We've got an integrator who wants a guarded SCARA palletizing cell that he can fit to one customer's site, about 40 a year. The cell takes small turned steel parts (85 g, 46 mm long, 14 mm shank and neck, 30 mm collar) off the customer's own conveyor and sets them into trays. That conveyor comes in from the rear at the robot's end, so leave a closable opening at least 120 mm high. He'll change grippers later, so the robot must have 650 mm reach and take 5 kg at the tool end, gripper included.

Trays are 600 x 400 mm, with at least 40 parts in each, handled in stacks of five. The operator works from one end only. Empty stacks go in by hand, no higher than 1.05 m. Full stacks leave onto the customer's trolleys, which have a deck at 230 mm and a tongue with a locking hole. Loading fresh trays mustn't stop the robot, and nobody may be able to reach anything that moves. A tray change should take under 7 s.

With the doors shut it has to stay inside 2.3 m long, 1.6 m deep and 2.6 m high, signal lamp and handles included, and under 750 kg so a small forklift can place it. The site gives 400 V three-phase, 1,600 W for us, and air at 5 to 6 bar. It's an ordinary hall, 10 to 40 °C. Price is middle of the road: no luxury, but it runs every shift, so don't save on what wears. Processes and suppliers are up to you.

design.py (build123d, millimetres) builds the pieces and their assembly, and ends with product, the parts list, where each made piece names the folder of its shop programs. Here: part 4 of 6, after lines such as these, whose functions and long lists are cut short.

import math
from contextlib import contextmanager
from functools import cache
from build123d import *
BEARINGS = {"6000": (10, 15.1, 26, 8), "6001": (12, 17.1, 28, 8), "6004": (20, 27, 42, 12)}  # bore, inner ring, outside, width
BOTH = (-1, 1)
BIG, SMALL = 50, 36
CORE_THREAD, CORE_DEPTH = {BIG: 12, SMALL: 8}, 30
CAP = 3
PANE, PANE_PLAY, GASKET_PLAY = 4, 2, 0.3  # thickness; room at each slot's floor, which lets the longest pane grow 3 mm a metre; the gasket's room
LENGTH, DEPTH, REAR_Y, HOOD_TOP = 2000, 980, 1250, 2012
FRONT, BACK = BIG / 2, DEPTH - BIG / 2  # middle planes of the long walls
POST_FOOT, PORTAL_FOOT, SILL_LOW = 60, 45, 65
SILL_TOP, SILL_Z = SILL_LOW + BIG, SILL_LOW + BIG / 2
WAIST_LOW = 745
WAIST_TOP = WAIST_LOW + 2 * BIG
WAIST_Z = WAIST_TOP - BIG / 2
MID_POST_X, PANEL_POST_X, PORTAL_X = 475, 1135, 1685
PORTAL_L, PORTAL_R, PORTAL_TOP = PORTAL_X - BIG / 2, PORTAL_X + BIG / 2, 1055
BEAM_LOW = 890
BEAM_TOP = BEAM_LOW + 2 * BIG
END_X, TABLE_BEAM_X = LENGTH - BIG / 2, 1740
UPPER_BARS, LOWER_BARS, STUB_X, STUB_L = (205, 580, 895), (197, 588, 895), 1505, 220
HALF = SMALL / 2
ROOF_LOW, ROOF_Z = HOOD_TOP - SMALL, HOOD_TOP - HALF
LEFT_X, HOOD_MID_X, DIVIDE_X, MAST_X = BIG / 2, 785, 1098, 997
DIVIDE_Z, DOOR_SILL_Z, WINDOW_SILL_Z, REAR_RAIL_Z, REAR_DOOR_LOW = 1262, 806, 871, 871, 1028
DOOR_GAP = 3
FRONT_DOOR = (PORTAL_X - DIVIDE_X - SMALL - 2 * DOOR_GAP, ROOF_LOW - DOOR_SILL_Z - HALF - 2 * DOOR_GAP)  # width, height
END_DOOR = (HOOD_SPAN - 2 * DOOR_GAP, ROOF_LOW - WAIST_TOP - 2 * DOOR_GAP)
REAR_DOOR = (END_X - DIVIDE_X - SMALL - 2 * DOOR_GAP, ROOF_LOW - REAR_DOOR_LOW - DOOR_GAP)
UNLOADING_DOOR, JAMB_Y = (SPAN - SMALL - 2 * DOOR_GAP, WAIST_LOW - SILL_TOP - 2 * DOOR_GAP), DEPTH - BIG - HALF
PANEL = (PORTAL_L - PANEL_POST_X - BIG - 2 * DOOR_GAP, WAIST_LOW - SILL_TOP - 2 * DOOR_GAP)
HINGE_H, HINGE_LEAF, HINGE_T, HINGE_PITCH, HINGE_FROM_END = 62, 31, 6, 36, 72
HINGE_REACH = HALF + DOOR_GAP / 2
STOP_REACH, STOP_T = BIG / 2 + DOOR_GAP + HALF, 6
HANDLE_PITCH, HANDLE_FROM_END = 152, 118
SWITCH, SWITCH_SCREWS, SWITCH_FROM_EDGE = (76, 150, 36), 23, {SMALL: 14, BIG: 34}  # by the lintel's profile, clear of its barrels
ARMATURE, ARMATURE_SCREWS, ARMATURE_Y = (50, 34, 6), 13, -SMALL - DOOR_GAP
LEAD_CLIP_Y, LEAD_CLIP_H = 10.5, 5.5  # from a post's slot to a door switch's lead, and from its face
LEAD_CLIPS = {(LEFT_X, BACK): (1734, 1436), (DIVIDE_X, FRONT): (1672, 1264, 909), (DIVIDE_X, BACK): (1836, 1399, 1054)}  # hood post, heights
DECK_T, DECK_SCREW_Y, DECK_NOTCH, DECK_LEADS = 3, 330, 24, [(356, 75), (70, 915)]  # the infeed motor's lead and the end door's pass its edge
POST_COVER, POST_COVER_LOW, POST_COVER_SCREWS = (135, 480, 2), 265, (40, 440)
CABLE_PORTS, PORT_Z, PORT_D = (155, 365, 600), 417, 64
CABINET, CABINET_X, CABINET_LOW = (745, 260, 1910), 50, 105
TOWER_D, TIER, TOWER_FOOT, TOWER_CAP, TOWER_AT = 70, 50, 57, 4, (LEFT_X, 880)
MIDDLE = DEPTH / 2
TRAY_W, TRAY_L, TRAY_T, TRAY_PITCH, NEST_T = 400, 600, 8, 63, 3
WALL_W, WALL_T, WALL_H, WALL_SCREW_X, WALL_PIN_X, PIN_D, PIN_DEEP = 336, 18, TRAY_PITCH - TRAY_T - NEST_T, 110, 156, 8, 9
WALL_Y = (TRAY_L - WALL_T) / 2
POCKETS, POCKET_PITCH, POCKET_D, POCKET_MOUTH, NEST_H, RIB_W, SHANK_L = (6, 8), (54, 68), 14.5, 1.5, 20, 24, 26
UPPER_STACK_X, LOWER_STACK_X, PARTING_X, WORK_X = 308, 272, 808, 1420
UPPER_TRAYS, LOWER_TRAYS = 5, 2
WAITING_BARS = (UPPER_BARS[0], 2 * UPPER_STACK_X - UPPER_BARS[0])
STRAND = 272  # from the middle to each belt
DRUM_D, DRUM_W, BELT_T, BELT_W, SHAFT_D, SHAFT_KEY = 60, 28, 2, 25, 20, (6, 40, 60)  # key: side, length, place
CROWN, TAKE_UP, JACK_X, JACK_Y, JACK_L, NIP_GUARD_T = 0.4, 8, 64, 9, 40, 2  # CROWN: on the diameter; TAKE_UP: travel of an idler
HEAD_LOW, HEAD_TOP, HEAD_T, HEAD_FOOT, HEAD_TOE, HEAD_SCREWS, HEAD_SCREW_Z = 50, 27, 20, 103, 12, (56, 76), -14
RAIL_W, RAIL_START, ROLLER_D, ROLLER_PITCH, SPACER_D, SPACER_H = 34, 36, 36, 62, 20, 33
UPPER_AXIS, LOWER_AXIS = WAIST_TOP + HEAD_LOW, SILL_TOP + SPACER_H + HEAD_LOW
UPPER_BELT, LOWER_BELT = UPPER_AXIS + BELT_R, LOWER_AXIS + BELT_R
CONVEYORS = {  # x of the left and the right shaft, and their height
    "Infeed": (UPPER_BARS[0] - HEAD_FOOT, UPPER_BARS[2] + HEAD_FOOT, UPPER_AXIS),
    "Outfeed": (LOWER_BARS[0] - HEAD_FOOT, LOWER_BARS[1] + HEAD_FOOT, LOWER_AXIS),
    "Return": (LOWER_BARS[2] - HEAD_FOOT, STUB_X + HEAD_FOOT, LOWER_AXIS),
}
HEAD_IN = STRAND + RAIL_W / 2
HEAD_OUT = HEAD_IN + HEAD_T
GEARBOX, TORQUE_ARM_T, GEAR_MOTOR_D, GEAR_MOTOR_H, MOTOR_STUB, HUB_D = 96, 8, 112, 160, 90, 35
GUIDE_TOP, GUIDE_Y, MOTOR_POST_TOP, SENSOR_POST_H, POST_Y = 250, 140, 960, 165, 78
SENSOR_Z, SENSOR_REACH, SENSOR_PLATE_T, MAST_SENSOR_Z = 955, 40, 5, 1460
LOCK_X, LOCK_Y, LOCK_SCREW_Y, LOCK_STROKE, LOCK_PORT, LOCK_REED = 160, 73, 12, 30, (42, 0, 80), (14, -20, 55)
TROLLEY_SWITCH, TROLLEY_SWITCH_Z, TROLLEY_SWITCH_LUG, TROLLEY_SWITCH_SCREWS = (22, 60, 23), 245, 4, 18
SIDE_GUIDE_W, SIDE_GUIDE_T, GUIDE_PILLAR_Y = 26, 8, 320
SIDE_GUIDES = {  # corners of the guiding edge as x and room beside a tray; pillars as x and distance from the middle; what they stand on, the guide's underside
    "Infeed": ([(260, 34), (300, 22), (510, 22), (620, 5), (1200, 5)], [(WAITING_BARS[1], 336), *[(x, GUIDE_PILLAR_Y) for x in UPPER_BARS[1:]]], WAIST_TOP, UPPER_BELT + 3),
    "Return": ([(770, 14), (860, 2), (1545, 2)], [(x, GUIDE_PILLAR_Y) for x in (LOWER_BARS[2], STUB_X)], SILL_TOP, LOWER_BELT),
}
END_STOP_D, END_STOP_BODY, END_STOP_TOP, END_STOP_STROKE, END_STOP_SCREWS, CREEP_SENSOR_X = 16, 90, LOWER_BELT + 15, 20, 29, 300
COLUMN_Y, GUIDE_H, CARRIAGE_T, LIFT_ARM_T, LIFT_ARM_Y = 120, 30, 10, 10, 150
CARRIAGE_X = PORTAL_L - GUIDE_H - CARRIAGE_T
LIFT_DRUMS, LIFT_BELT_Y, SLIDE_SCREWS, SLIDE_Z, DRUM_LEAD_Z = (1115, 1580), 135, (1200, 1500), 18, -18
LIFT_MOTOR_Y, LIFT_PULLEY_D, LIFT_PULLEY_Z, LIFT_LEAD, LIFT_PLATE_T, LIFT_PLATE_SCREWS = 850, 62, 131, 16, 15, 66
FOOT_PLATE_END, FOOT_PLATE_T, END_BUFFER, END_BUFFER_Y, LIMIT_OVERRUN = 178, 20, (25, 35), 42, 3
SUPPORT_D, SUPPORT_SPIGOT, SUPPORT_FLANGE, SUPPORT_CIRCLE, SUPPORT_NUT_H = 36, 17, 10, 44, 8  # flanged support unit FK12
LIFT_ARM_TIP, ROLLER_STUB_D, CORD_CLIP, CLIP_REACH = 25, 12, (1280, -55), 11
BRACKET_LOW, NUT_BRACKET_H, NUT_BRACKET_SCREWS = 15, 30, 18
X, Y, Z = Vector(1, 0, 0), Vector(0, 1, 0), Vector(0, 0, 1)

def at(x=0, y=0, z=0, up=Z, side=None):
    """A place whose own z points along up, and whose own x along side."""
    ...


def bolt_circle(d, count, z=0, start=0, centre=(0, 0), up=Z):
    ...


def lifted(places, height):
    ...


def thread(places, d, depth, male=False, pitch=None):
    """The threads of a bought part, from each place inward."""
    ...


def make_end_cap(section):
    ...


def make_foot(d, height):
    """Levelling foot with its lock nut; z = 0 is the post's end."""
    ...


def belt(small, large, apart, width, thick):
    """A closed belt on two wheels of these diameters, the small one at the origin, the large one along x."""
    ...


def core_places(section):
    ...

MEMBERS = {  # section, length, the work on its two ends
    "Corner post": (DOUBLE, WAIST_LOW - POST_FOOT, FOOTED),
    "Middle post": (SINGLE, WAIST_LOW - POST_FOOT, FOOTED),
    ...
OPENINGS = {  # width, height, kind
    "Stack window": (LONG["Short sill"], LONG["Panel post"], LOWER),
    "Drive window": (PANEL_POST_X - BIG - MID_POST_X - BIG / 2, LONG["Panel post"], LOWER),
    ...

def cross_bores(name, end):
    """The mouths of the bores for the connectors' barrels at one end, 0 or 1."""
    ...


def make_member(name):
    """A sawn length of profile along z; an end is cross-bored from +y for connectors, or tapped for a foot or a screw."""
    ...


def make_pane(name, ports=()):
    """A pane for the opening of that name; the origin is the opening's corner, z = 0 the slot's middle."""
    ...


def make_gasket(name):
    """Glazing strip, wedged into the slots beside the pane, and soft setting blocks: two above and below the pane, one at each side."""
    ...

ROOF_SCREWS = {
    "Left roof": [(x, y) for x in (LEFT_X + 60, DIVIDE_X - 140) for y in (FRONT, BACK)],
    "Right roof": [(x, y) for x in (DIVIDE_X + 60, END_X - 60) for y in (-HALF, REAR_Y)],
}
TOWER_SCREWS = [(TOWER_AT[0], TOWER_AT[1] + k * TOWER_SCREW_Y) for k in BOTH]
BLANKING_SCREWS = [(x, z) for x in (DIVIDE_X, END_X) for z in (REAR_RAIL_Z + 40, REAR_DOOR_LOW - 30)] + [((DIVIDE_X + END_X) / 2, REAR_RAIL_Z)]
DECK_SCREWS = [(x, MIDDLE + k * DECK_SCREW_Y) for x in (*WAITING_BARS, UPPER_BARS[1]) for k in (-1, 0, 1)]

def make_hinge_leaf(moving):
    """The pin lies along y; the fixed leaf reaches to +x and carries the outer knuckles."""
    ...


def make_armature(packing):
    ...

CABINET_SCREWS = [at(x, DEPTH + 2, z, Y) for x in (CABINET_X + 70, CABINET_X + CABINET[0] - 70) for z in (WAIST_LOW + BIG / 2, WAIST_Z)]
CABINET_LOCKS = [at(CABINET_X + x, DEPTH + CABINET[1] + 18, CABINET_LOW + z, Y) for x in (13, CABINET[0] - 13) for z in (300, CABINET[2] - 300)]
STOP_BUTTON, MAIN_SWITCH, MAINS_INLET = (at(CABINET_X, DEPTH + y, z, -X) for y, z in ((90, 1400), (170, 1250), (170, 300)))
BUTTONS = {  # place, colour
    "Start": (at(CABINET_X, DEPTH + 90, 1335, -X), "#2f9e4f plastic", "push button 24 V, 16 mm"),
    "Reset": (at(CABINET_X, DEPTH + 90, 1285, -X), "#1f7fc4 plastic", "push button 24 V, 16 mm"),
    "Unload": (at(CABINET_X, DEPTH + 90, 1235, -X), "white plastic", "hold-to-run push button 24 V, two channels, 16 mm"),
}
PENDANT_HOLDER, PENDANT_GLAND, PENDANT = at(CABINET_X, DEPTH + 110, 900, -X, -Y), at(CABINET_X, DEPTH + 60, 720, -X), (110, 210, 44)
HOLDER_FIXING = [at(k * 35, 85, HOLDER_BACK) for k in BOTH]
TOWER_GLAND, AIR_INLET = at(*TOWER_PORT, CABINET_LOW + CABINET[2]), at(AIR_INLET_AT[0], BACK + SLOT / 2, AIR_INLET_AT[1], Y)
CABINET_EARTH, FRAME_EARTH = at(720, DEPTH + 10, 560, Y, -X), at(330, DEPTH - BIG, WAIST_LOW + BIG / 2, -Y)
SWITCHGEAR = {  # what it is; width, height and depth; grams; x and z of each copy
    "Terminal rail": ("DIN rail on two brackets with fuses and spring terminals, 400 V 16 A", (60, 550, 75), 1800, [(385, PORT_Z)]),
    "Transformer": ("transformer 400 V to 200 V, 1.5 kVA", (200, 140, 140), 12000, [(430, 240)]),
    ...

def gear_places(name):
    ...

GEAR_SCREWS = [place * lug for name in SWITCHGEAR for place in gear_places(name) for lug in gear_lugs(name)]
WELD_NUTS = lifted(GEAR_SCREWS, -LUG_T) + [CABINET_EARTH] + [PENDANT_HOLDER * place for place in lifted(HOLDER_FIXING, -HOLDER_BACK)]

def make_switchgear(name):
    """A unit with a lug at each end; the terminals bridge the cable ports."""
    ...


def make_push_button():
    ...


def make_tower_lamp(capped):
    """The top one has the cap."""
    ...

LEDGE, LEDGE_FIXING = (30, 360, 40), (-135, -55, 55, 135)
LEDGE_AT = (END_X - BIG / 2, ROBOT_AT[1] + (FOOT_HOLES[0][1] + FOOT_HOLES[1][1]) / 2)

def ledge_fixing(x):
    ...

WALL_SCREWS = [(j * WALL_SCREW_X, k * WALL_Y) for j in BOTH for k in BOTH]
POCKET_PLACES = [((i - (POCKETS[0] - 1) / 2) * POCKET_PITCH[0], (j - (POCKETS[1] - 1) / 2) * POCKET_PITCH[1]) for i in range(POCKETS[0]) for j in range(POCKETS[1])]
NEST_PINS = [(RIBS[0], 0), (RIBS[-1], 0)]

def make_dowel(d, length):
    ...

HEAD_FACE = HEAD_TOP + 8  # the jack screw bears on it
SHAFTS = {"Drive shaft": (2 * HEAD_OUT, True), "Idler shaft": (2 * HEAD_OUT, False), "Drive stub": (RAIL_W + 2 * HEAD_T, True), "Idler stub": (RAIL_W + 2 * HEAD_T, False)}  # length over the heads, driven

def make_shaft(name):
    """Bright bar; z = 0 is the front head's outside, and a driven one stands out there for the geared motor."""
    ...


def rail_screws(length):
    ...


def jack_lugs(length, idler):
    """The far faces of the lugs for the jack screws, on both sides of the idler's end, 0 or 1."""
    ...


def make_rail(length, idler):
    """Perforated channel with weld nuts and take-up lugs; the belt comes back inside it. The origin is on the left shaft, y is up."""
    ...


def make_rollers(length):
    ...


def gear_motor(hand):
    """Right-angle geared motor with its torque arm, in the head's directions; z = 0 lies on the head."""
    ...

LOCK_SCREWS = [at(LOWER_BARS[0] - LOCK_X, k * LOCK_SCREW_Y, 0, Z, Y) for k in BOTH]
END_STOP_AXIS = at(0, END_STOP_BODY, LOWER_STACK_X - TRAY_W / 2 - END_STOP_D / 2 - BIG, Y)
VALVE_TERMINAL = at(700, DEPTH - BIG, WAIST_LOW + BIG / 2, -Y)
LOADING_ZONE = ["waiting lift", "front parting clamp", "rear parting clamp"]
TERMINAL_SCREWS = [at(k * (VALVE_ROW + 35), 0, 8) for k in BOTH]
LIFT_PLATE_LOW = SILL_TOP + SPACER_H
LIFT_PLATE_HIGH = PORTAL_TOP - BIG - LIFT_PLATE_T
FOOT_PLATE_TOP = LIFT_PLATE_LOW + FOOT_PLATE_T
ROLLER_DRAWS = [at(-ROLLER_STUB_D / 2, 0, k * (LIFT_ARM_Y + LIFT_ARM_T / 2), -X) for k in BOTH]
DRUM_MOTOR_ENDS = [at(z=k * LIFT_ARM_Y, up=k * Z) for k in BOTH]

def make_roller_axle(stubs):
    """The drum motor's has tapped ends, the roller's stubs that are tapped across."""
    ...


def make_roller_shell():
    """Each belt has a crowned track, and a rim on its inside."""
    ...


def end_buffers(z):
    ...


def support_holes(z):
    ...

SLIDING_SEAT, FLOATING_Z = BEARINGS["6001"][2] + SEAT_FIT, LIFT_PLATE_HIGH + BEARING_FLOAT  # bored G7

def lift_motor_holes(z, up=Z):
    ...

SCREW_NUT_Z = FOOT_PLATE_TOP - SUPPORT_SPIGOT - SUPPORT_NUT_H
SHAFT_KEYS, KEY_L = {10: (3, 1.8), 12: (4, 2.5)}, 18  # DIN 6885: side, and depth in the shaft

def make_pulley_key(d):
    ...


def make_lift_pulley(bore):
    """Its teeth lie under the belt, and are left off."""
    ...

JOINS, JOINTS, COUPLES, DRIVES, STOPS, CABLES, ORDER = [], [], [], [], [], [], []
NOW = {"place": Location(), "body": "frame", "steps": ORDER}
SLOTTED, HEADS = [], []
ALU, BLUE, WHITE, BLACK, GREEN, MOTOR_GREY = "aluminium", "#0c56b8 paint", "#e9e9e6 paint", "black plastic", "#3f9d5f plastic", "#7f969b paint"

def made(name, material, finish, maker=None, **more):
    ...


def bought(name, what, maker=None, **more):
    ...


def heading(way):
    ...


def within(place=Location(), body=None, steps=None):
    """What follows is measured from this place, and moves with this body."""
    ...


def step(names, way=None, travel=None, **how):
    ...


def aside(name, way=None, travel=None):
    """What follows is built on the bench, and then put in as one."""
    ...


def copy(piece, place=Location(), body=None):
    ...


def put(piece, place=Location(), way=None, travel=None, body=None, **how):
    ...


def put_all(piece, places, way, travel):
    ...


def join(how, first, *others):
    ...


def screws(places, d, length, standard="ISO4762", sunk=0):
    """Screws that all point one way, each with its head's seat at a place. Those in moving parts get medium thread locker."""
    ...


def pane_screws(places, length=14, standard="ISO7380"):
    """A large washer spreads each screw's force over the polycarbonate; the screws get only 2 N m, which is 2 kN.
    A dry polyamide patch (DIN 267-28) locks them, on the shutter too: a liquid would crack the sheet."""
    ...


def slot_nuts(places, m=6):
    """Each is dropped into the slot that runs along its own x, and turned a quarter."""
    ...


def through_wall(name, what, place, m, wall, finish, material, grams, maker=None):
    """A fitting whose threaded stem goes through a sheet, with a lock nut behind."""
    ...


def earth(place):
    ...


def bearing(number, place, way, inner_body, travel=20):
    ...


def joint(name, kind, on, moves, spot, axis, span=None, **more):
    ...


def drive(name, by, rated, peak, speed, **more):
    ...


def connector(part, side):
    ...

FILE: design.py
def bar(name, start, along, ends=(None, None), way=None, face=None, travel=60):
    """A profile with what its two ends carry: a "cap", a "foot", or connectors for a slot that runs along X, Y or Z. Their barrels open toward face."""
    section, length, _ = MEMBERS[name]
    side, m, face = section[0], CORE_THREAD[section[0]], face or (X if along.Y else Y)
    place = at(*start, along, face.cross(along))
    with aside(name, way, travel):
        own = put(made(name, "aluminium 6063-T6", ALU, lambda: make_member(name)), place)
        SLOTTED.append((own, NOW["steps"], NOW["place"] * place, section, length, NOW["body"]))
        for k, (end, inward) in enumerate(zip(ends, (along, -along))):
            cores = [(place * Pos(x, 0, k * length)).position for x in core_places(section)]
            if isinstance(end, Vector):
                put_all(connector("Barrel", side), [place * mouth for mouth in cross_bores(name, k)], face, side)
                HEADS.extend((own, side, NOW["place"] * at(*core, inward, end)) for core in cores)
            elif end == "foot":
                piece = bought(f"Foot M{m}x{start[2]}", f"levelling foot M{m} with lock nut", lambda: make_foot(m, start[2]), finish="zinc steel", material="steel", grams=12 * m, threads=thread([at(z=2 * m)], m, 2 * m, True))
                put(piece, at(*max(cores, key=lambda core: abs(core.X - LENGTH / 2))), -Z, 2 * m + 2)
            elif end == "cap":
                piece = bought(f"End cap {side}x{side * section[1]}", f"profile end cap {side} x {side * section[1]}", lambda: make_end_cap(section), finish=BLACK, material="PA6", grams=4 * section[1])
                join("press", own, put(piece, at(*(place * Pos(0, 0, k * length)).position, inward, Plane(place).x_dir), -inward, 10))
    return own


def slide_anchors_in():
    """On the bench, each profile first gets the anchors that lie in its slots, slid in from one end."""
    for own, steps, place, (side, cores), length, body in SLOTTED:
        names = []
        for member, size, head in HEADS:
            x, y, z = (place.inverse() * head * Pos(0, 0, -4)).position
            if abs(x) < side * cores / 2 and abs(y) < side / 2 and 0 < z < length:
                names.append(copy(connector("Anchor", size), head, body))
                join("clamp", names[-1], own, member)
        if names:
            steps.insert(1, {"put": names, "from": heading(Plane(place).z_dir), "travel": round(length + 10)})


def glaze(name, corner, across, way, sheet=None):
    """Slides a pane into the slots round an upright opening, and wedges its gasket in."""
    place = at(*corner, across.cross(Z), across)
    width, height, (_, _, shows) = OPENINGS[name]
    pane = put(sheet or made(name, "PC", "clear", lambda: make_pane(name)), place, way, round(max(width, height) + 20))
    strip = bought(name + " gasket", "EPDM glazing strip for slot 8, from the reel, with sponge setting blocks", lambda: make_gasket(name), finish="grey rubber" if name in ("End pane", "Rear door pane") else "black rubber", material="rubber EPDM", grams=round((width + height) * (shows + 9) / 100))
    put(strip, place, in_place="threaded")  # it is rolled into the slot from the reel
    return pane


PANEL_STOPS = [at(x, BIG, (SILL_TOP + WAIST_LOW) / 2, Y, side) for x, side in ((PANEL_POST_X + BIG / 2, X), (PORTAL_X, -X))]


def long_wall(y, front):
    inward = Y if front else -Y
    with aside("long wall", -Y if front else None, 60):
        bar("Corner post", (BIG, y, POST_FOOT), Z, ("foot", X), None, inward)
        bar("Short sill", (2 * BIG, y, SILL_Z), X, (Z, Z), X, inward)
        glaze("Stack window", (2 * BIG, y, SILL_TOP), X, X, None if front else made("Left back panel", "aluminium 5052-H32", "#a9aba6 paint"))
        bar("Middle post", (MID_POST_X, y, POST_FOOT), Z, ("foot", X), X, inward)
        bar("Long sill", (MID_POST_X + BIG / 2, y, SILL_Z), X, (Z, Z), X, inward)
        glaze("Drive window", (MID_POST_X + BIG / 2, y, SILL_TOP), X, Z, None if front else made("Right back panel", "aluminium 5052-H32", "#a9aba6 paint"))
        bar("Panel post", (PANEL_POST_X, y, SILL_TOP), Z, (X, X), Z, inward, 600)
        if not front:
            glaze("Lift window", (PANEL_POST_X + BIG, y, SILL_TOP), X, X)
        bar("Waist rail", (CAP, y, WAIST_LOW + BIG), X, ("cap", Z), Z, -inward)
        bar("Portal post", (PORTAL_X, y, PORTAL_FOOT), Z, ("foot", "cap"), X)
        bar("Table sill", (PORTAL_R, y, SILL_LOW + BIG), X, (Z, Z), X, inward)
        glaze("Table window", (PORTAL_R, y, SILL_LOW + 2 * BIG), X, X)
        with aside("table corner", X, 300):
            bar("Table post", (LENGTH - BIG, y, POST_FOOT), Z, ("foot", X), None, inward)
            bar("Table rail", (PORTAL_R, y, BEAM_LOW + BIG), X, (Z, "cap"), Z, -inward)
        for place in PANEL_STOPS if front else []:
            with within(place):
                slot_nuts([at(side=Y)])
                put(made("Panel stop", RIGID, ALU), way=Z, travel=20)
                screws([at(z=STOP_T)], 6, 16)
        if front:
            trolley_switch()


TROLLEY_SWITCH_PLACE = at(1.5 * BIG, BIG, TROLLEY_SWITCH_Z, Y, -X)


def trolley_switch():
    """It sees a trolley's coded tag only when the hole in the trolley's tongue stands over the lock's bolt."""
    with within(TROLLEY_SWITCH_PLACE):
        holes = [at(0, k * TROLLEY_SWITCH_SCREWS, 0, Z, Y) for k in BOTH]
        slot_nuts(holes)
        put(bought("Trolley switch", "coded non-contact safety sensor 24 V, two channels, 5 mm range, on a lug", finish="grey plastic", material="PA6-GF30", grams=70), way=Z, travel=30)
        screws(lifted(holes, TROLLEY_SWITCH_LUG), 6, 14, "ISO10642")


def deck():
    places = [at(x, y, WAIST_TOP - BIG, -Z, Y) for x, y in DECK_SCREWS]
    slot_nuts(places)
    put(made("Deck", "aluminium 5052-H32", ALU), at(z=WAIST_TOP - BIG - DECK_T), -Z, 20)
    screws(lifted(places, DECK_T), 6, 10, "ISO7380")


def lower_frame():
    long_wall(BACK, False)
    with aside("end frame", -Y, 60):
        bar("Cross bar", (LEFT_X, BIG, SILL_Z), Y, (Z, Z))
        bar("Door jamb", (LEFT_X, JAMB_Y, SILL_TOP), Z, (Y, Y), Z, X)
        bar("Cross beam", (LEFT_X, BIG, WAIST_LOW + BIG), Y, (X, X), Z)
    stack_bay()
    for x in (*WAITING_BARS, UPPER_BARS[1]):
        bar("Cross bar", (x, BIG, WAIST_Z), Y, (X, X), -Y)
    deck()
    with aside("lift portal", -Y, 60):
        bar("Cross bar", (PORTAL_X, BIG, SILL_Z), Y, (Z, Z))
        bar("Lift column", (PORTAL_X, MIDDLE - COLUMN_Y, SILL_TOP), Z, (Y, Y), Z, X)
        tray_lift()
    with aside("return frame", -Y, 60):
        return_frame()
    valve_terminal()
    bar("Cross beam", (TABLE_BEAM_X, BIG, BEAM_LOW + BIG), Y, (X, X), -Y)
    with aside("end beam", -Y, 60):
        bar("Cross beam", (END_X, BIG, BEAM_LOW + BIG), Y, (X, X), None, -X)
        with within(at(*LEDGE_AT, BEAM_TOP)):
            slot_nuts(ledge_fixing(0))
            put(made("Table ledge", RIGID, ALU), way=-X, travel=20)
            screws(ledge_fixing(-LEDGE[0]), 6, 40)
    bar("Cross beam", (END_X, BIG, SILL_LOW + BIG), Y, (Z, Z), -Y, -X)
    glaze("End window", (END_X, BIG, SILL_LOW + 2 * BIG), Y, -Y)
    long_wall(FRONT, True)


def lead_line(x, y):
    """Where a door switch's lead runs down the hood post at x, y."""
    return x + HALF + LEAD_CLIP_H, y + math.copysign(LEAD_CLIP_Y, MIDDLE - y)


def hood_wall(y, way):
    inward = Y if y == FRONT else -Y
    with aside("hood wall", way, 60):
        posts = {LEFT_X: bar("Hood post", (LEFT_X, y, WAIST_TOP), Z, (X, None), None, inward)}
        for x0, x1, rail, pane in ((LEFT_X, HOOD_MID_X, "Long hood rail", "Wide hood pane"), (HOOD_MID_X, DIVIDE_X, "Short hood rail", "Narrow hood pane")):
            bar(rail, (x0 + HALF, y, ROOF_Z), X, (Z, Z), X, inward)
            glaze(pane, (x0 + HALF, y, WAIST_TOP), X, X)
            posts[x1] = bar("Hood post", (x1, y, WAIST_TOP), Z, (X, None), X, inward)
        clip = bought("Lead clip", "self-adhesive cable clip for 6 mm", finish="light grey plastic", material="PA6", grams=1)
        for x, post in posts.items():
            for z in LEAD_CLIPS.get((x, y), ()):
                join("glue", post, put(clip, at(x + HALF, lead_line(x, y)[1], z, X), X, 20))


def left_hood():
    """It is lowered with the roof rails of the robot's bay, the last of them onto the end pane."""
    glaze("End pane", (END_X, 0, BEAM_TOP), Y, Z)
    with aside("left hood", Z, 500):
        hood_wall(BACK, None)
        for x in (LEFT_X, HOOD_MID_X, DIVIDE_X):
            bar("Hood cross rail", (x, FRONT + HALF, ROOF_Z), Y, (Z, Z), -Y)
        bar("Hood cross rail", (DIVIDE_X, FRONT + HALF, DIVIDE_Z), Y, (Z, Z), -Y)
        glaze("Dividing pane", (DIVIDE_X, FRONT + HALF, DIVIDE_Z + HALF), Y, -Y)
        shutter()
        shutter_fillers()
        hood_wall(FRONT, -Y)
        bar("Rear rail", (DIVIDE_X + HALF, BACK, ROOF_Z), X, (Z, Y), X, -Y)
        bar("Roof rail", (PORTAL_X, 0, ROOF_Z), Y, (Z, X), -Y)
        bar("End roof rail", (END_X, 0, ROOF_Z), Y, (Z, Z), X, -X)


def right_hood():
    y, stub = -HALF, CAP - SMALL
    with aside("doorway", -Y, 60):
        bar("Latch post", (DIVIDE_X, y, DOOR_SILL_Z + HALF), Z, (Y, Y))
        bar("Corner stub", (DIVIDE_X, stub, DOOR_SILL_Z), Y, ("cap", None), -Z, -Z)
        bar("Roof stub", (DIVIDE_X, stub, ROOF_Z), Y, ("cap", Z), Z, Z)
        bar("Doorway rail", (DIVIDE_X + HALF, y, DOOR_SILL_Z), X, (Y, Y), X)
        bar("Doorway rail", (DIVIDE_X + HALF, y, ROOF_Z), X, (Y, Z), X)
        with aside("hinge post", X, 60):
            bar("Hinge post", (PORTAL_X, y, DOOR_SILL_Z + HALF), Z, (Y, None))
            bar("Corner stub", (PORTAL_X, stub, DOOR_SILL_Z), Y, ("cap", Z), -Z, -Z)
        bar("Window rail", (PORTAL_X + HALF, y, WINDOW_SILL_Z), X, (Z, Y), X)
        bar("Window rail", (PORTAL_X + HALF, y, ROOF_Z), X, (Z, Z), X)
        glaze("Robot window", (PORTAL_X + HALF, y, WINDOW_SILL_Z + HALF), X, X)
        with aside("window post", X, 60):
            bar("Window post", (END_X, y, WINDOW_SILL_Z + HALF), Z, (Y, None), None, X)
            bar("Corner stub", (END_X, stub, WINDOW_SILL_Z), Y, ("cap", Z), -Z, -Z)
    bar("Annex roof rail", (PORTAL_X, BACK + HALF, ROOF_Z), Y, (X, X), Y)
    for z in (WAIST_TOP + HALF, ROOF_Z):
        bar("Annex roof rail", (DIVIDE_X, BACK + HALF, z), Y, (Z, Z), Y)
    glaze("Upper annex pane", (DIVIDE_X, BACK + HALF, WAIST_TOP + SMALL), Y, Y)
    bar("Annex sill", (DIVIDE_X, DEPTH, SILL_Z), Y, (X, Z), Y)
    glaze("Left annex pane", (DIVIDE_X, DEPTH, SILL_Z + HALF), Y, Y)
    for z in (SILL_Z, REAR_RAIL_Z):
        bar("Annex sill", (END_X, DEPTH, z), Y, (Z, Z), Y, -X)
    glaze("Lower annex pane", (END_X, DEPTH, SILL_Z + HALF), Y, Y)
    with aside("rear wall", Y, 60):
        bar("Rear post", (DIVIDE_X, REAR_Y, POST_FOOT), Z, ("foot", None))
        for z in (SILL_Z, REAR_RAIL_Z, ROOF_Z):
            bar("Rear rail", (DIVIDE_X + HALF, REAR_Y, z), X, (Z, Z), X, -Y)
        glaze("Rear pane", (DIVIDE_X + HALF, REAR_Y, SILL_Z + HALF), X, X)
        bar("Rear post", (END_X, REAR_Y, POST_FOOT), Z, ("foot", None), X)
    places = [at(x, REAR_Y + HALF, z, Y, X if z == REAR_RAIL_Z else Z) for x, z in BLANKING_SCREWS]
    slot_nuts(places)
    put(made("Blanking pane", "PC", "clear"), at(0, REAR_Y + HALF + PANE, 0, -Y), Y, 20)
    pane_screws(lifted(places, PANE))


def leaf(name, width, height, ends=(None, None)):
    """A glazed frame from x = -width to 0 in the plane y = 0."""
    bar(name + " stile", (HALF - width, 0, 0), Z, ends)
    for z in (HALF, height - HALF):
        bar(name + " rail", (SMALL - width, 0, z), X, (Z, Z), X, -Y)
    glaze(name + " pane", (SMALL - width, 0, SMALL), X, X)
    bar(name + " stile", (-HALF, 0, 0), Z, ends, X)


def armature(place, packing):
    title, more, length = ("Packed armature", f", on a {packing} mm packing", 20) if packing else ("Armature", "", 14)
    with within(place):
        holes = [at(k * ARMATURE_SCREWS) for k in BOTH]
        slot_nuts(lifted(holes, -packing))
        put(bought(title, "coded armature plate for a safety interlock" + more, lambda: make_armature(packing), finish="zinc steel", material="steel", grams=70 + 2 * packing), way=Z, travel=20)
        screws(lifted(holes, ARMATURE[2]), 6, length, "ISO10642")


def door(name, size, place, hand, lintel=SMALL):
    """The place is the foot of the hinge edge, with -y outside; hand = -1 turns the leaf head over heels."""
    (width, height), body = size, name.lower()
    turn = Location() if hand > 0 else Pos(0, 0, height) * Rot(0, 180, 0)
    pins = [at(DOOR_GAP / 2, -HALF - HINGE_T, z, -Y) for z in (HINGE_FROM_END, height - HINGE_FROM_END)]
    seats = {k: [pin * Pos(k * HINGE_REACH, j * HINGE_PITCH / 2) for pin in pins for j in BOTH] for k in BOTH}
    grip = at(HALF - width, -HALF, HANDLE_FROM_END if name == "Front door" else height / 2, -Y)
    if name == "Unloading door":  # a low door has its handle on the top rail
        grip = at(2 * HANDLE_FROM_END - width, -HALF, HALF, -Y, Z)
    holes = [grip * Pos(0, k * HANDLE_PITCH / 2) for k in BOTH]
    halves = [bought(part, "door hinge 62 x 62 for slot 8", lambda moving=moving: make_hinge_leaf(moving), finish=BLACK, material="zinc", grams=45) for part, moving in (("Hinge fixed leaf", False), ("Hinge moving leaf", True))]
    switch = at(hand * (SWITCH[0] / 2 + SWITCH_FROM_EDGE[lintel] - width), lintel / 2, height + DOOR_GAP + lintel / 2, Y, -X)
    packing = (lintel - SMALL) // 2  # a wider lintel stands so far behind the door, and has its slot so much higher
    with within(place * switch):
        fixing = [at(k * SWITCH_SCREWS) for k in BOTH]
        slot_nuts(fixing)
        put(bought("Door switch", "safety interlock 24 V, two channels, holding magnet 500 N, 30 N without current", finish=BLACK, material="PA6-GF30", grams=400), way=Z, travel=20)
        screws(lifted(fixing, 8), 6, 16, sunk=SWITCH[2])
    with within(place * turn):
        slot_nuts([p * Pos(0, 0, -HINGE_T) * Rot(0, 0, 90) for p in seats[1]])
        with aside(body, -Y, 80), within(body=body):
            leaf(name, width, height)
            slot_nuts([p * Pos(0, 0, -HINGE_T) * Rot(0, 0, 90) for p in seats[-1]] + [p * Rot(0, 0, 90) for p in holes])
            for pin in pins:
                pair = [copy(halves[0], pin, "frame"), copy(halves[1], pin)]
                step(pair, -Y, 20)
            screws(seats[-1], 6, 14, "ISO10642")
            put(bought("Handle", "bow handle, 152 mm centres", finish=BLACK, material="PA6-GF30", grams=60), grip, -Y, 20)
            screws(lifted(holes, 8), 6, 16, sunk=36)
            armature(turn.inverse() * switch * at(-hand * 11, ARMATURE_Y - packing), packing)
        screws(seats[1], 6, 14, "ISO10642")
        joint(body, "hinge", "frame", body, (DOOR_GAP / 2, -HALF - HINGE_T, height / 2), Z, (0, 180), holds_by="hand")
        STOPS.append({"joint": body, "at": 180, "between": pair})


def guards():
    door("Front door", FRONT_DOOR, at(PORTAL_X - HALF - DOOR_GAP, -HALF, DOOR_SILL_Z + HALF + DOOR_GAP), 1)
    door("End door", END_DOOR, at(LEFT_X, FRONT + HALF + DOOR_GAP, WAIST_TOP + DOOR_GAP, Z, -Y), 1)
    door("Rear door", REAR_DOOR, at(END_X - HALF - DOOR_GAP, REAR_Y, REAR_DOOR_LOW, Z, -X), -1)
    # Hinged at the rear, it leaves the front free for a trolley's tongue, and opens between the stack's way and the buttons
    door("Unloading door", UNLOADING_DOOR, at(LEFT_X, JAMB_Y - HALF - DOOR_GAP, SILL_TOP + DOOR_GAP, Z, -Y), -1, BIG)
    with within(at(PORTAL_L - DOOR_GAP, HALF, SILL_TOP + DOOR_GAP)), aside("access panel", -Y, 60):
        leaf("Panel", *PANEL, ("cap", "cap"))
    screws([place * at(STOP_REACH, 0, -BIG, -Z) for place in PANEL_STOPS], 6, 50, "ISO7380")
    slot_nuts([at(x, y, HOOD_TOP, Z, Y) for x, y in TOWER_SCREWS])
    for name, spots in ROOF_SCREWS.items():
        places = [at(x, y, HOOD_TOP) for x, y in spots]
        slot_nuts(places)
        put(made(name, "PC", "clear"), at(z=HOOD_TOP), Z, 20)
        pane_screws(lifted(places, PANE))
    what, z = "signal tower 24 V, four tiers of 70 mm", HOOD_TOP + PANE
    tower = [copy(bought("Tower foot", what, finish="white plastic", material="PC", grams=80), at(*TOWER_AT, z))]
    for k, (colour, finish) in enumerate((("Blue", "#1f7fc4"), ("Green", "#a9cdb9"), ("Amber", "#e0a85e"), ("Red", "#d4141e"))):
        tower.append(copy(bought(colour + " lamp", what, lambda k=k: make_tower_lamp(k == 3), finish=finish + " plastic", material="PC", grams=70), at(*TOWER_AT, z + TOWER_FOOT + k * TIER)))
    step(tower, Z, 20)
    screws([at(x, y, z + 4) for x, y in TOWER_SCREWS], 6, 14, "ISO7380", TOWER_FOOT + 4 * TIER + TOWER_CAP)


def cabinet():
    shell = "sheet-steel cabinet 745 x 260 x 1910 with filter fan, for the controller and the safety relay"
    slot_nuts(lifted(CABINET_SCREWS, -2))
    box = put(bought("Cabinet", shell, finish="#c9cbc5 paint", material="steel", grams=42000, threads=thread(lifted(CABINET_LOCKS, -18) + WELD_NUTS, 6, 8)), way=Y, travel=60)
    screws(CABINET_SCREWS, 6, 10)
    grommet = bought("Grommet", "cable grommet sleeve for a 64 mm hole", finish="black rubber", material="rubber EPDM", grams=35)
    join("press", box, *put_all(grommet, [at(x, DEPTH + 2, PORT_Z, Y) for x in CABLE_PORTS], Y, CABINET[1]))
    for name, (what, _, grams, _) in SWITCHGEAR.items():
        put_all(bought(name, what, lambda name=name: make_switchgear(name), finish="grey paint", material="steel", grams=grams), gear_places(name), Y, CABINET[1])
    screws(GEAR_SCREWS, 6, 10, sunk=CABINET[1])
    earth(CABINET_EARTH)
    through_wall("Stop button", "emergency stop button, two break contacts, 16 mm", STOP_BUTTON, 16, 2, "#d4141e plastic", "PA6", 30)
    through_wall("Main switch", "lockable main switch 400 V 16 A, three poles, 22 mm", MAIN_SWITCH, 22, 2, BLACK, "PA6", 90)
    through_wall("Mains inlet", "round mains inlet M25, 400 V 16 A, five poles, keyed", MAINS_INLET, 25, 2, "nickel", "brass", 140)
    for name, (place, colour, what) in BUTTONS.items():
        through_wall(name + " button", what, place, 16, 2, colour, "PA6", 20, make_push_button)
    for place in (TOWER_GLAND, PENDANT_GLAND):
        through_wall("Cable gland", "cable gland M16 for 6 mm", place, 16, 2, "light grey plastic", "PA6", 8)
    with within(PENDANT_HOLDER):
        holder = put(bought("Pendant holder", "wall holder for a teach pendant", finish=BLACK, material="PA6-GF30", grams=150), way=Z, travel=20)
        screws(HOLDER_FIXING, 6, 20, "ISO10642")
        pendant = bought("Pendant", "teach pendant 24 V with emergency stop, enabling switch and a coiled cable that reaches every door", finish="dark grey plastic", material="PC-ABS", grams=600)
        join("rests", put(pendant, way=Y, travel=80), holder)
    put(bought("Cabinet door", shell, finish="#c9cbc5 paint", material="steel", grams=18000), way=Y, travel=30)
    screws(CABINET_LOCKS, 6, 25, "ISO7380")


RIGID, PLAIN_STEEL, STEEL = "aluminium 6061-T6", "mild steel S235", dict(finish="steel", material="steel")
GREEN_BELT = dict(finish="#3f9d5f rubber", material="rubber NBR")


def belt_name(length):
    """Cut 0.5% short and spliced in its place with the idler slack; taken up to where it is drawn, each run pulls 150 N."""
    return f"polyester-fabric conveyor belt with NBR top, 25 x 2 x {round(0.995 * (2 * length + math.pi * DRUM_D))}, 12 N/mm at 1%, spliced in place"


def dowel(d, length):
    return bought(f"Dowel {d}x{length}", f"ISO2338 {d}x{length}", lambda: make_dowel(d, length))


def fasten(places, length, sunk=0):
    """Cap screws M6, one after the other."""
    for place in places:
        screws([place], 6, length, sunk=sunk)


def tray(place, under, filled=False):
    with within(place):
        with aside("tray", Z, 20):
            plate = put(made("Tray plate", RIGID, ALU))
            join("press", plate, *put_all(dowel(PIN_D, 16), [at(x, y, 1) for x, y in NEST_PINS], Z, 10))
            nest = put(made("Nest", "acetal (POM)", "#c4c6c8 plastic"), at(z=TRAY_T), Z, 12)
            walls = []
            for k in BOTH:
                with within(at(0, k * (WALL_Y - WALL_T / 2), TRAY_T + NEST_T, k * Y, -k * X)):
                    walls.append(put(made("Tray wall", RIGID, ALU), way=Y, travel=10))
                    join("press", walls[-1], put(dowel(PIN_D, 16), at(WALL_PIN_X, WALL_H - PIN_DEEP, WALL_T / 2, Y), Y, 12))
            screws([at(x, y, 0, -Z) for x, y in WALL_SCREWS], 6, 20, "ISO10642")
        join("rests", plate, *under)
        if filled:
            piece = bought("Workpiece", "turned steel part that the cell loads", **STEEL, grams=85, prop=True)
            for own in put_all(piece, [at(x, y, TRAY_T + NEST_T) for x, y in POCKET_PLACES], Z, SHANK_L):
                join("rests", own, nest)
    return walls

def stack(x, z, under, count, filled=False):
    for k in range(count):
        under = tray(at(x, MIDDLE, z + k * TRAY_PITCH), under, filled and k == count - 1)


def facing(x, y, z, way):
    """A place on a plate that stands along the cell, with its own y up."""
    return at(x, y, z, way, Z.cross(way))


def head(x, y, z, way, toward, body, screwed=True):
    """A head with its bearing on the rail's side at y; the rail leaves it along toward * x."""
    hand = round(toward * Z.cross(way).X)
    with within(facing(x, y, z, way)):
        with aside("head", Z, 130):
            own = put(made("Left head" if hand > 0 else "Right head", RIGID, ALU))
            rings = bearing("6004", at(z=HEAD_T - BEARINGS["6004"][3]), Z, body)
            join("press", own, rings[0])
        if screwed:
            screws([at(hand * u, HEAD_SCREW_Z, HEAD_T) for u in HEAD_SCREWS], 6, 30)
    return rings[1]


def drum_shaft(name, place, body, way):
    length = SHAFTS[name][0]
    with within(place, body), aside("shaft", way, 60):
        shaft = put(made(name, "steel C45", "steel", lambda: make_shaft(name)))
        ends = [(-HEAD_T - RAIL_W / 2, Z), (HEAD_T + RAIL_W / 2 - length, -Z)][:1 if "stub" in name else 2]
        drums = [put(made("Belt drum", RIGID, ALU), at(z=z), side, 150) for z, side in ends]
        join("press", shaft, *drums)
    return shaft, drums


def geared_motor(place, hand, body):
    what = "right-angle geared motor 400 V 180 W, 150 rpm, hollow shaft 20, with torque arm and plug"
    with within(place):
        put(bought("Key", "parallel key DIN 6885 A 6 x 6 x 40", **STEEL, grams=11), way=X, travel=10, body=body)
        parts = [copy(bought("Left geared motor" if hand > 0 else "Right geared motor", what, lambda: gear_motor(hand), finish=MOTOR_GREY, material="aluminium", grams=5200)),
                 copy(bought("Hollow shaft", what, **STEEL, grams=500), body=body)]
        step(parts, Z, MOTOR_STUB + 2)
        screws([at(hand * u, HEAD_SCREW_Z, TORQUE_ARM_T) for u in HEAD_SCREWS], 6, 35)
        with within(body=body):
            screws([at(z=MOTOR_STUB + 4)], 6, 16, sunk=10)
        joint(body, "hinge", "frame", body, (0, 0, -HEAD_T / 2), Z)
        drive(body, parts, 9, 18, 900)


def nip_guards(strands):
    """On the inside of each strand, over the idler shaft."""
    for strand, k in zip(strands, BOTH):
        with within(strand):
            path = [[30 * v for v in heading(k * Z)], [60 * v for v in heading(Y)]]
            put(made("Nip guard", "steel DC01", "zinc steel"), at(z=k * (RAIL_W + NIP_GUARD_T) / 2 - NIP_GUARD_T / 2), path=path)
            screws([at(x, HEAD_SCREW_Z, k * (RAIL_W / 2 + NIP_GUARD_T), k * Z) for x in HEAD_SCREWS], 6, 10, "ISO7380")


def side_guides(name):
    _, pillars, seat, low = SIDE_GUIDES[name]
    for k in BOTH:
        feet = [at(x, MIDDLE + k * y, seat, Z, Y) for x, y in pillars]
        slot_nuts(feet)
        put_all(made(name + " guide pillar", RIGID, ALU), feet, Z, 10)
        put(made(name + " side guide", PLAIN_STEEL, "zinc steel"), at(0, MIDDLE, low + SIDE_GUIDE_T * (k < 0), k * Z), Z, 10)
        screws(lifted(feet, low - seat + SIDE_GUIDE_T), 6, round(low - seat + 15))


def conveyor(name):
    """Two belts on roller rails. The return conveyor has stubs at its right end, for the lift to pass between them."""
    (x0, x1, z), key = CONVEYORS[name], name.lower()
    length, split, driven = x1 - x0, name == "Return", 0 if name == "Infeed" else 1
    bodies = [key + " idler"] * 2
    bodies[driven] = key
    rear_bodies = [bodies[0], "return stub" if split else bodies[1]]
    what, lugs = f"roller rail with belt return and take-up lugs, 34 wide, {length - 2 * RAIL_START} long", jack_lugs(length, 1 - driven)
    rail = bought(name + " rail", what, lambda: make_rail(length, 1 - driven), finish="zinc steel", material="steel", grams=2 * length, threads=thread(rail_screws(length), 6, 9) + thread(lugs, 6, 12))
    rollers = bought(name + " rollers", what, lambda: make_rollers(length), finish=BLACK, material="PA6", grams=length // 2)
    band = bought(name + " belt", belt_name(length), lambda: belt(DRUM_D, DRUM_D, length, BELT_W, BELT_T), **GREEN_BELT, grams=length // 8)
    strands, ends = [facing(x0, MIDDLE + k * STRAND, z, -Y) for k in BOTH], ((x0, 1), (x1, -1))
    feet = [(x + toward * HEAD_FOOT, MIDDLE + k * (HEAD_IN + HEAD_T / 2)) for x, toward in ends for k in BOTH]
    feet += [(STUB_X, MIDDLE + k * (STRAND - RAIL_W / 2 - HEAD_T / 2)) for k in BOTH if split]
    seat = WAIST_TOP if z == UPPER_AXIS else SILL_TOP
    slot_nuts([at(x, y, seat, Z, Y) for x, y in feet])
    if seat == SILL_TOP:
        put_all(made("Spacer", RIGID, ALU), [at(x, y, seat) for x, y in feet], Z, 10)
    with aside(key, Z, 20):
        step([copy(rail, strands[1]), copy(rollers, strands[1])])
        rear = [head(x, MIDDLE + HEAD_IN, z, Y, toward, body) for (x, toward), body in zip(ends, rear_bodies)]
        shafts = [drum_shaft("Drive shaft" if body == key else "Idler shaft", facing(x, MIDDLE - HEAD_OUT, z, -Y), body, Z) for (x, _), body in list(zip(ends, bodies))[:2 - split]]
        if split:
            stub = drum_shaft("Idler stub", facing(x1, MIDDLE + HEAD_OUT - SHAFTS["Idler stub"][0], z, -Y), rear_bodies[1], Z)
            join("press", stub[0], rear[1], head(x1, MIDDLE + STRAND - RAIL_W / 2, z, -Y, -1, rear_bodies[1]))
            joint(rear_bodies[1], "hinge", "frame", rear_bodies[1], (x1, MIDDLE + STRAND, z), -Y)
        step([copy(rail, strands[0]), copy(rollers, strands[0])], -Y, 60)
        if split:
            inner = head(x1, MIDDLE - STRAND + RAIL_W / 2, z, Y, -1, key)
            shafts.append(drum_shaft("Drive stub", facing(x1, MIDDLE - HEAD_OUT, z, -Y), key, Z))
            rear[1] = inner
        belts = [put(band, place, in_place="wound") for place in strands]
        for k, ((x, toward), body) in enumerate(zip(ends, bodies)):
            join("press", shafts[k][0], rear[k], head(x, MIDDLE - HEAD_IN, z, -Y, toward, body, k != driven))
        screws([strand * lug * Pos(0, 0, HEAD_FACE + JACK_L - JACK_X - 6) for strand, lug in zip(strands, lugs[::-1])], 6, JACK_L, "ISO4017")
        if name == "Outfeed":
            nip_guards(strands)
        geared_motor(facing(ends[driven][0], MIDDLE - HEAD_OUT, z, -Y), ends[driven][1], key)
    fasten([at(x, y, z - HEAD_LOW + HEAD_TOE) for x, y in feet], 20 if seat == WAIST_TOP else 55, 20)
    joint(key + " idler", "hinge", "frame", key + " idler", (ends[1 - driven][0], MIDDLE - STRAND, z), -Y)
    COUPLES.append({"follows": key + " idler", "drive": key, "between": [shafts[1 - driven][1][0], shafts[driven][1][0]], "belt": belts[0]})
    if split:
        COUPLES.append({"follows": rear_bodies[1], "drive": key + " idler", "between": [stub[1][0], shafts[0][1][1]], "belt": belts[1]})
    else:
        COUPLES.append({"follows": key + " idler", "drive": key, "between": [shafts[1 - driven][1][1], shafts[driven][1][1]], "belt": belts[1]})
    return belts


def end_stop():
    """Its spring keeps it up; air draws it down only while the trolley switch sees a trolley, and the lock's reed switch the bolt up."""
    what, holes = "stopper cylinder 20 x 20, 6 bar, single-acting, sprung out, with a reed switch", [at(k * END_STOP_SCREWS) for k in BOTH]
    with within(facing(BIG, MIDDLE, SILL_Z, X)):
        slot_nuts(holes)
        parts = [copy(bought("End stop cylinder", what, finish=ALU, material="aluminium", grams=350)), copy(bought("End stop bolt", what, **STEEL, grams=180), END_STOP_AXIS, "end stop")]
        step(parts, Z, 20)
        screws(lifted(holes, 8), 6, 16, sunk=20)
        joint("end stop", "slide", "frame", "end stop", END_STOP_AXIS.position, Y, (-END_STOP_STROKE, 0))
        drive("end stop", parts, 40, 50, 200)  # 5 and 6 bar on the ring of 113 mm2 round the rod, less the spring's 15 N


def stack_bay():
    """The lower stack's place: conveyor, side guides, end stop, and the bolt that locks a trolley."""
    for x in LOWER_BARS[:2]:
        bar("Cross bar", (x, BIG, SILL_Z), Y, (X, X), -Y)
    for y in (GUIDE_Y, DEPTH - GUIDE_Y):
        with aside("stack guide", Z, 30):
            bar("Guide post", (LOWER_BARS[0], y, SILL_TOP), Z, (Y, "cap"), None, -Y)
            bar("Stack guide", (LOWER_BARS[0] + BIG / 2, y, GUIDE_TOP - BIG), X, (Z, Z), X, -Y)
            bar("Guide post", (LOWER_BARS[1], y, SILL_TOP), Z, (Y, "cap"), X, -Y)
            if y > MIDDLE:  # the first slows the stack, the second ends its run
                sensor(at(CREEP_SENSOR_X, y + BIG / 2, GUIDE_TOP - BIG / 2, Y, Z))
                sensor(facing(LOWER_BARS[0], y + BIG / 2, LOWER_BELT + TRAY_T / 2, Y))
    end_stop()
    belts = conveyor("Outfeed")
    with within(at(LOCK_X, LOCK_Y, SILL_TOP)):
        what = "stopper cylinder 32 x 30, 6 bar, single-acting, with return spring and a reed switch"
        slot_nuts(LOCK_SCREWS)
        parts = [copy(bought("Lock cylinder", what, finish=ALU, material="aluminium", grams=520)), copy(bought("Lock bolt", what, **STEEL, grams=190), body="trolley lock")]
        step(parts, Z, 20)
        screws(lifted(LOCK_SCREWS, 8), 6, 16, sunk=140)
        joint("trolley lock", "slide", "frame", "trolley lock", (0, 0, 95), Z, (-LOCK_STROKE, 0))
        drive("trolley lock", parts, 360, 440, 200)
    stack(LOWER_STACK_X, LOWER_BELT, belts, LOWER_TRAYS, filled=True)


MOVING_CLIP = facing(CORD_CLIP[0], MIDDLE + LIFT_ARM_Y + LIFT_ARM_T, UPPER_AXIS + CORD_CLIP[1], Y)
FIXED_CLIP = facing(STUB_X - BIG / 2, DEPTH - BIG - STUB_L + 25, SILL_Z, -X)


def cord_clip():
    put(bought("Cord clip", "cable clip for 7 mm, M6", finish=BLACK, material="PA6", grams=3), way=Z, travel=20)
    screws([at(z=4)], 6, 12, sunk=10)


def return_frame():
    bar("Cross bar", (LOWER_BARS[2], BIG, SILL_Z), Y, (X, X))
    bar("Stub bar", (STUB_X, BIG, SILL_Z), Y, (X, "cap"), -Z)
    bar("Stub bar", (STUB_X, DEPTH - BIG, SILL_Z), -Y, (X, "cap"), -Z)
    conveyor("Return")
    side_guides("Return")
    with within(FIXED_CLIP):
        slot_nuts([at()])
        cord_clip()
    for y in (POST_Y, DEPTH - POST_Y):
        bar("Lift post", (LOWER_BARS[2], y, SILL_TOP), Z, (Y, Y), Z)
    bar("Cross bar", (UPPER_BARS[2], BIG, WAIST_Z), Y, (X, X), Z)
    with within(facing(LOWER_BARS[2], POST_Y + BIG / 2, POST_COVER_LOW, Y)):
        holes = [at(0, y, 0, Z, Y) for y in POST_COVER_SCREWS]
        slot_nuts(holes)
        put(made("Post cover", "aluminium 5052-H32", ALU), way=Z, travel=20)
        screws(lifted(holes, POST_COVER[2]), 6, 10, "ISO7380")
    sensor(facing(LOWER_BARS[2], DEPTH - POST_Y + BIG / 2, LOWER_BELT + SENSOR_Z - UPPER_BELT, Y))  # here the lower stack waits, clear of the lift


def valve_terminal():
    with within(VALVE_TERMINAL):
        slot_nuts(lifted(TERMINAL_SCREWS, -8))
        what = f"valve terminal 24 V, eight 5/2 valves in two supply zones parted after valve {len(LOADING_ZONE)}, with filter, two regulators and a dump valve for each zone"
        put(bought("Valve terminal", what, finish="light grey paint", material="aluminium", grams=1800), path=[[20 * v for v in heading(way)] for way in (Z, -Y)])
        fasten(TERMINAL_SCREWS, 16, 45)
    through_wall("Air inlet", "bulkhead quick coupling for air, bore 7.2, for 8 mm tube", AIR_INLET, 16, PANE, "nickel", "brass", 45)
    slot_nuts([FRAME_EARTH])
    earth(FRAME_EARTH)


def lift_pulley(name, bore, body):
    with within(at(z=LIFT_PULLEY_Z), body):
        piece = bought(name, f"flanged pulley, 40 teeth of 5 mm pitch, bore {bore} with keyway", lambda: make_lift_pulley(bore), finish=ALU, material="aluminium", grams=170,
                       threads=thread([at(LIFT_PULLEY_D / 2, up=X)], 6, (LIFT_PULLEY_D - bore) / 2))
        side = SHAFT_KEYS[bore][0]
        put(bought(f"Key {side}x{KEY_L}", f"parallel key DIN 6885 A {side} x {side} x {KEY_L}", lambda: make_pulley_key(bore), **STEEL, grams=side - 2), way=Y, travel=10)
        pulley = put(piece, way=-Z, travel=40)
        screws([at(bore / 2 - 0.5 + 16, up=X)], 6, 16, "ISO4026", 14)
    return pulley


def screw_bearings(screw):
    """The lower end is fixed in a pair of angular-contact bearings; the upper one's bearing is held on the screw, and slides in its plate."""
    buffer = bought("End buffer", "solid urethane buffer 25 x 35, 90 Shore A, on an M6 stud", finish="#c49a62 plastic", material="TPU", grams=20, threads=thread([at()], 6, 12, True))
    what = "ball screw support unit FK12: two preloaded 7001 angular-contact bearings, 6.6 kN axial, with lock nut"
    with within(at(z=FOOT_PLATE_TOP)), aside("foot plate", -Z, 70):
        put(made("Screw foot plate", RIGID, ALU), at(z=-FOOT_PLATE_T))
        step([copy(bought("Screw support", what, finish="blackened steel", material="steel", grams=190)), copy(bought("Screw support sleeve", what, **STEEL, grams=45), body="lift screw")], Z, 20)
        screws(support_holes(SUPPORT_FLANGE - 4), 4, 16, sunk=4)
        put_all(buffer, end_buffers(0), Z, 15)
    nut = bought("Screw lock nut", "bearing lock nut M12 x 1 with locking pad", **STEEL, grams=15, threads=thread([at(z=SUPPORT_NUT_H)], 12, SUPPORT_NUT_H, pitch=1))
    put(nut, at(z=SCREW_NUT_Z), -Z, 40, "lift screw")
    join("press", screw, bearing("6001", at(z=FLOATING_Z), Z, "lift screw")[1])
    put(bought("Circlip", "circlip DIN 471 12 x 1", finish="blackened steel", material="spring steel", grams=0.5, flexible=True), at(z=FLOATING_Z + BEARINGS["6001"][3]), Z, 10, "lift screw")
    with within(at(z=LIFT_PLATE_HIGH + LIFT_PLATE_T, up=-Z)), aside("bearing plate", -Z, 60):
        put(made("Screw bearing plate", RIGID, ALU))
        put_all(buffer, end_buffers(LIFT_PLATE_T), Z, 15)


def lift_drive():
    feet = [at(0, y, SILL_TOP, Z, Y) for y in (MIDDLE - LIFT_PLATE_SCREWS, MIDDLE + FOOT_PLATE_END, LIFT_MOTOR_Y - LIFT_PLATE_SCREWS, LIFT_MOTOR_Y + LIFT_PLATE_SCREWS)]
    heads = [at(0, MIDDLE + k * LIFT_PLATE_SCREWS, PORTAL_TOP - BIG, -Z, Y) for k in BOTH]
    slot_nuts(feet)
    put_all(made("Spacer", RIGID, ALU), feet, Z, 10)
    what = "ball screw 16 x 16 with flange nut, ends machined"
    with within(at(0, MIDDLE)):
        with aside("lift screw", -X, 100):
            screw = bought("Ball screw", what, **STEEL, grams=1300, threads=thread([at(z=SCREW_NUT_Z + SUPPORT_NUT_H + 3)], 12, SUPPORT_NUT_H + 3, True, 1))
            parts = [copy(screw, body="lift screw"), copy(bought("Ball nut", what, **STEEL, grams=220), at(z=UPPER_AXIS + BRACKET_LOW), "lift")]
            step(parts)
            with within(at(z=UPPER_AXIS + BRACKET_LOW), "lift"):
                put(made("Nut bracket", RIGID, ALU), way=Z, travel=120)
                screws(bolt_circle(38, 4, -10, 45, up=-Z), 5, 20)
            screw_bearings(parts[0])
            large = lift_pulley("Screw pulley", 10, "lift screw")
            bar("Short lift column", (0, COLUMN_Y, FOOT_PLATE_TOP), Z, (None, Y), Z, X)
            screws([at(0, COLUMN_Y, LIFT_PLATE_LOW, -Z)], 12, 45)
        joint("lift screw", "hinge", "frame", "lift screw", (0, 0, FOOT_PLATE_TOP), Z)
    what = "three-phase synchronous brake motor 400 V 550 W, 2000 rpm, 2.6 N m, flange B14 of 90, with multi-turn absolute encoder"
    with within(at(0, LIFT_MOTOR_Y)):
        with aside("lift motor", -X, 100):
            face = at(z=LIFT_PLATE_LOW + LIFT_PLATE_T)
            put(made("Lift motor plate", RIGID, ALU), at(z=LIFT_PLATE_LOW))
            motor = [copy(bought("Lift motor", what, finish=MOTOR_GREY, material="aluminium", grams=5600, threads=thread(lift_motor_holes(0, -Z), 5, 10)), face),
                     copy(bought("Lift rotor", what, **STEEL, grams=1400), face, "lift rotor")]
            step(motor, Z, 50)
            screws(lift_motor_holes(LIFT_PLATE_LOW, -Z), 5, 22, "ISO10642")
            small = lift_pulley("Lift pulley", 12, "lift rotor")
        joint("lift rotor", "hinge", "frame", "lift rotor", (0, 0, LIFT_PLATE_LOW), Z)
    fasten(lifted(feet[:2], SPACER_H + FOOT_PLATE_T), 60)
    fasten(lifted(feet[2:], SPACER_H + LIFT_PLATE_T), 55)
    with aside("top bar", Z, 60):
        bar("Cross bar", (0, BIG, PORTAL_TOP - BIG / 2), Y, (Z, Z))
        slot_nuts(heads)
    fasten(lifted(heads, LIFT_PLATE_T), 25)
    piece = bought("Lift belt", "toothed belt 920 x 20, 5 mm pitch", lambda: belt(LIFT_PULLEY_D, LIFT_PULLEY_D, LIFT_MOTOR_Y - MIDDLE, 20, 2), finish="black rubber", material="rubber CR", grams=60)
    COUPLES.append({"follows": "lift rotor", "drive": "lift screw", "between": [small, large], "belt": put(piece, at(0, MIDDLE, LIFT_PULLEY_Z, Z, Y), in_place="wound")})
    COUPLES.append({"follows": "lift screw", "drive": "lift", "ratio": -360 / LIFT_LEAD, "between": parts, "unit": True})
    drive("lift", motor, 880, 1900, 530, brake=True)


def lift_conveyor():
    """Between the arms, about the middle of the drums' height."""
    arms = [facing(CARRIAGE_X, LIFT_ARM_Y + LIFT_ARM_T if k > 0 else -LIFT_ARM_Y, 0, -Y) for k in BOTH]
    put(made("Lift arm", RIGID, ALU), arms[1])
    shells = []
    for x, body, what in zip(LIFT_DRUMS, ("lift idler", "lift belts"), ("conveyor roller 60 x 300", "drum motor 24 V 55 W, 60 x 300, 150 rpm")):
        title, place, grams = "Drum motor" if "motor" in what else "Roller", facing(x, 0, 0, -Y), 1500 if "motor" in what else 300
        ends = thread(ROLLER_DRAWS, 5, ROLLER_STUB_D) if title == "Roller" else thread(DRUM_MOTOR_ENDS, 6, 14)
        axle = bought(title + " axle", what, lambda stubs=title == "Roller": make_roller_axle(stubs), **STEEL, grams=grams, threads=ends)
        parts = [copy(axle, place), copy(bought(title + " shell", what, make_roller_shell, finish="zinc steel", material="steel", grams=700), place, body)]
        step(parts, -Y, 20)
        joint(body, "hinge", "lift", body, (x, 0, 0), -Y)
        shells.append(parts[1])
    drive(body, parts, 3, 8, 900)
    put(made("Lift arm", RIGID, ALU), arms[0], -Y, 20)
    for k in BOTH:
        put(made("Belt slide", "acetal (POM)", GREEN), facing(sum(SLIDE_SCREWS) / 2, k * LIFT_ARM_Y, SLIDE_Z, -k * Y), Z, 40)
        screws([at(LIFT_DRUMS[1], k * (LIFT_ARM_Y + LIFT_ARM_T), 0, k * Y)], 6, 20)
        screws([at(LIFT_DRUMS[0] - LIFT_ARM_TIP, k * (LIFT_ARM_Y + LIFT_ARM_T / 2), 0, -X)], 5, 30)
        screws([at(x, k * (LIFT_ARM_Y + LIFT_ARM_T), SLIDE_Z, k * Y) for x in SLIDE_SCREWS], 6, 30)
    length = LIFT_DRUMS[1] - LIFT_DRUMS[0]
    band = bought("Carriage belt", belt_name(length), lambda: belt(DRUM_D, DRUM_D, length, BELT_W, BELT_T), **GREEN_BELT, grams=length // 8)
    for k in BOTH:
        COUPLES.append({"follows": "lift idler", "drive": "lift belts", "between": shells, "belt": put(band, facing(LIFT_DRUMS[0], k * LIFT_BELT_Y, 0, -Y), in_place="wound")})
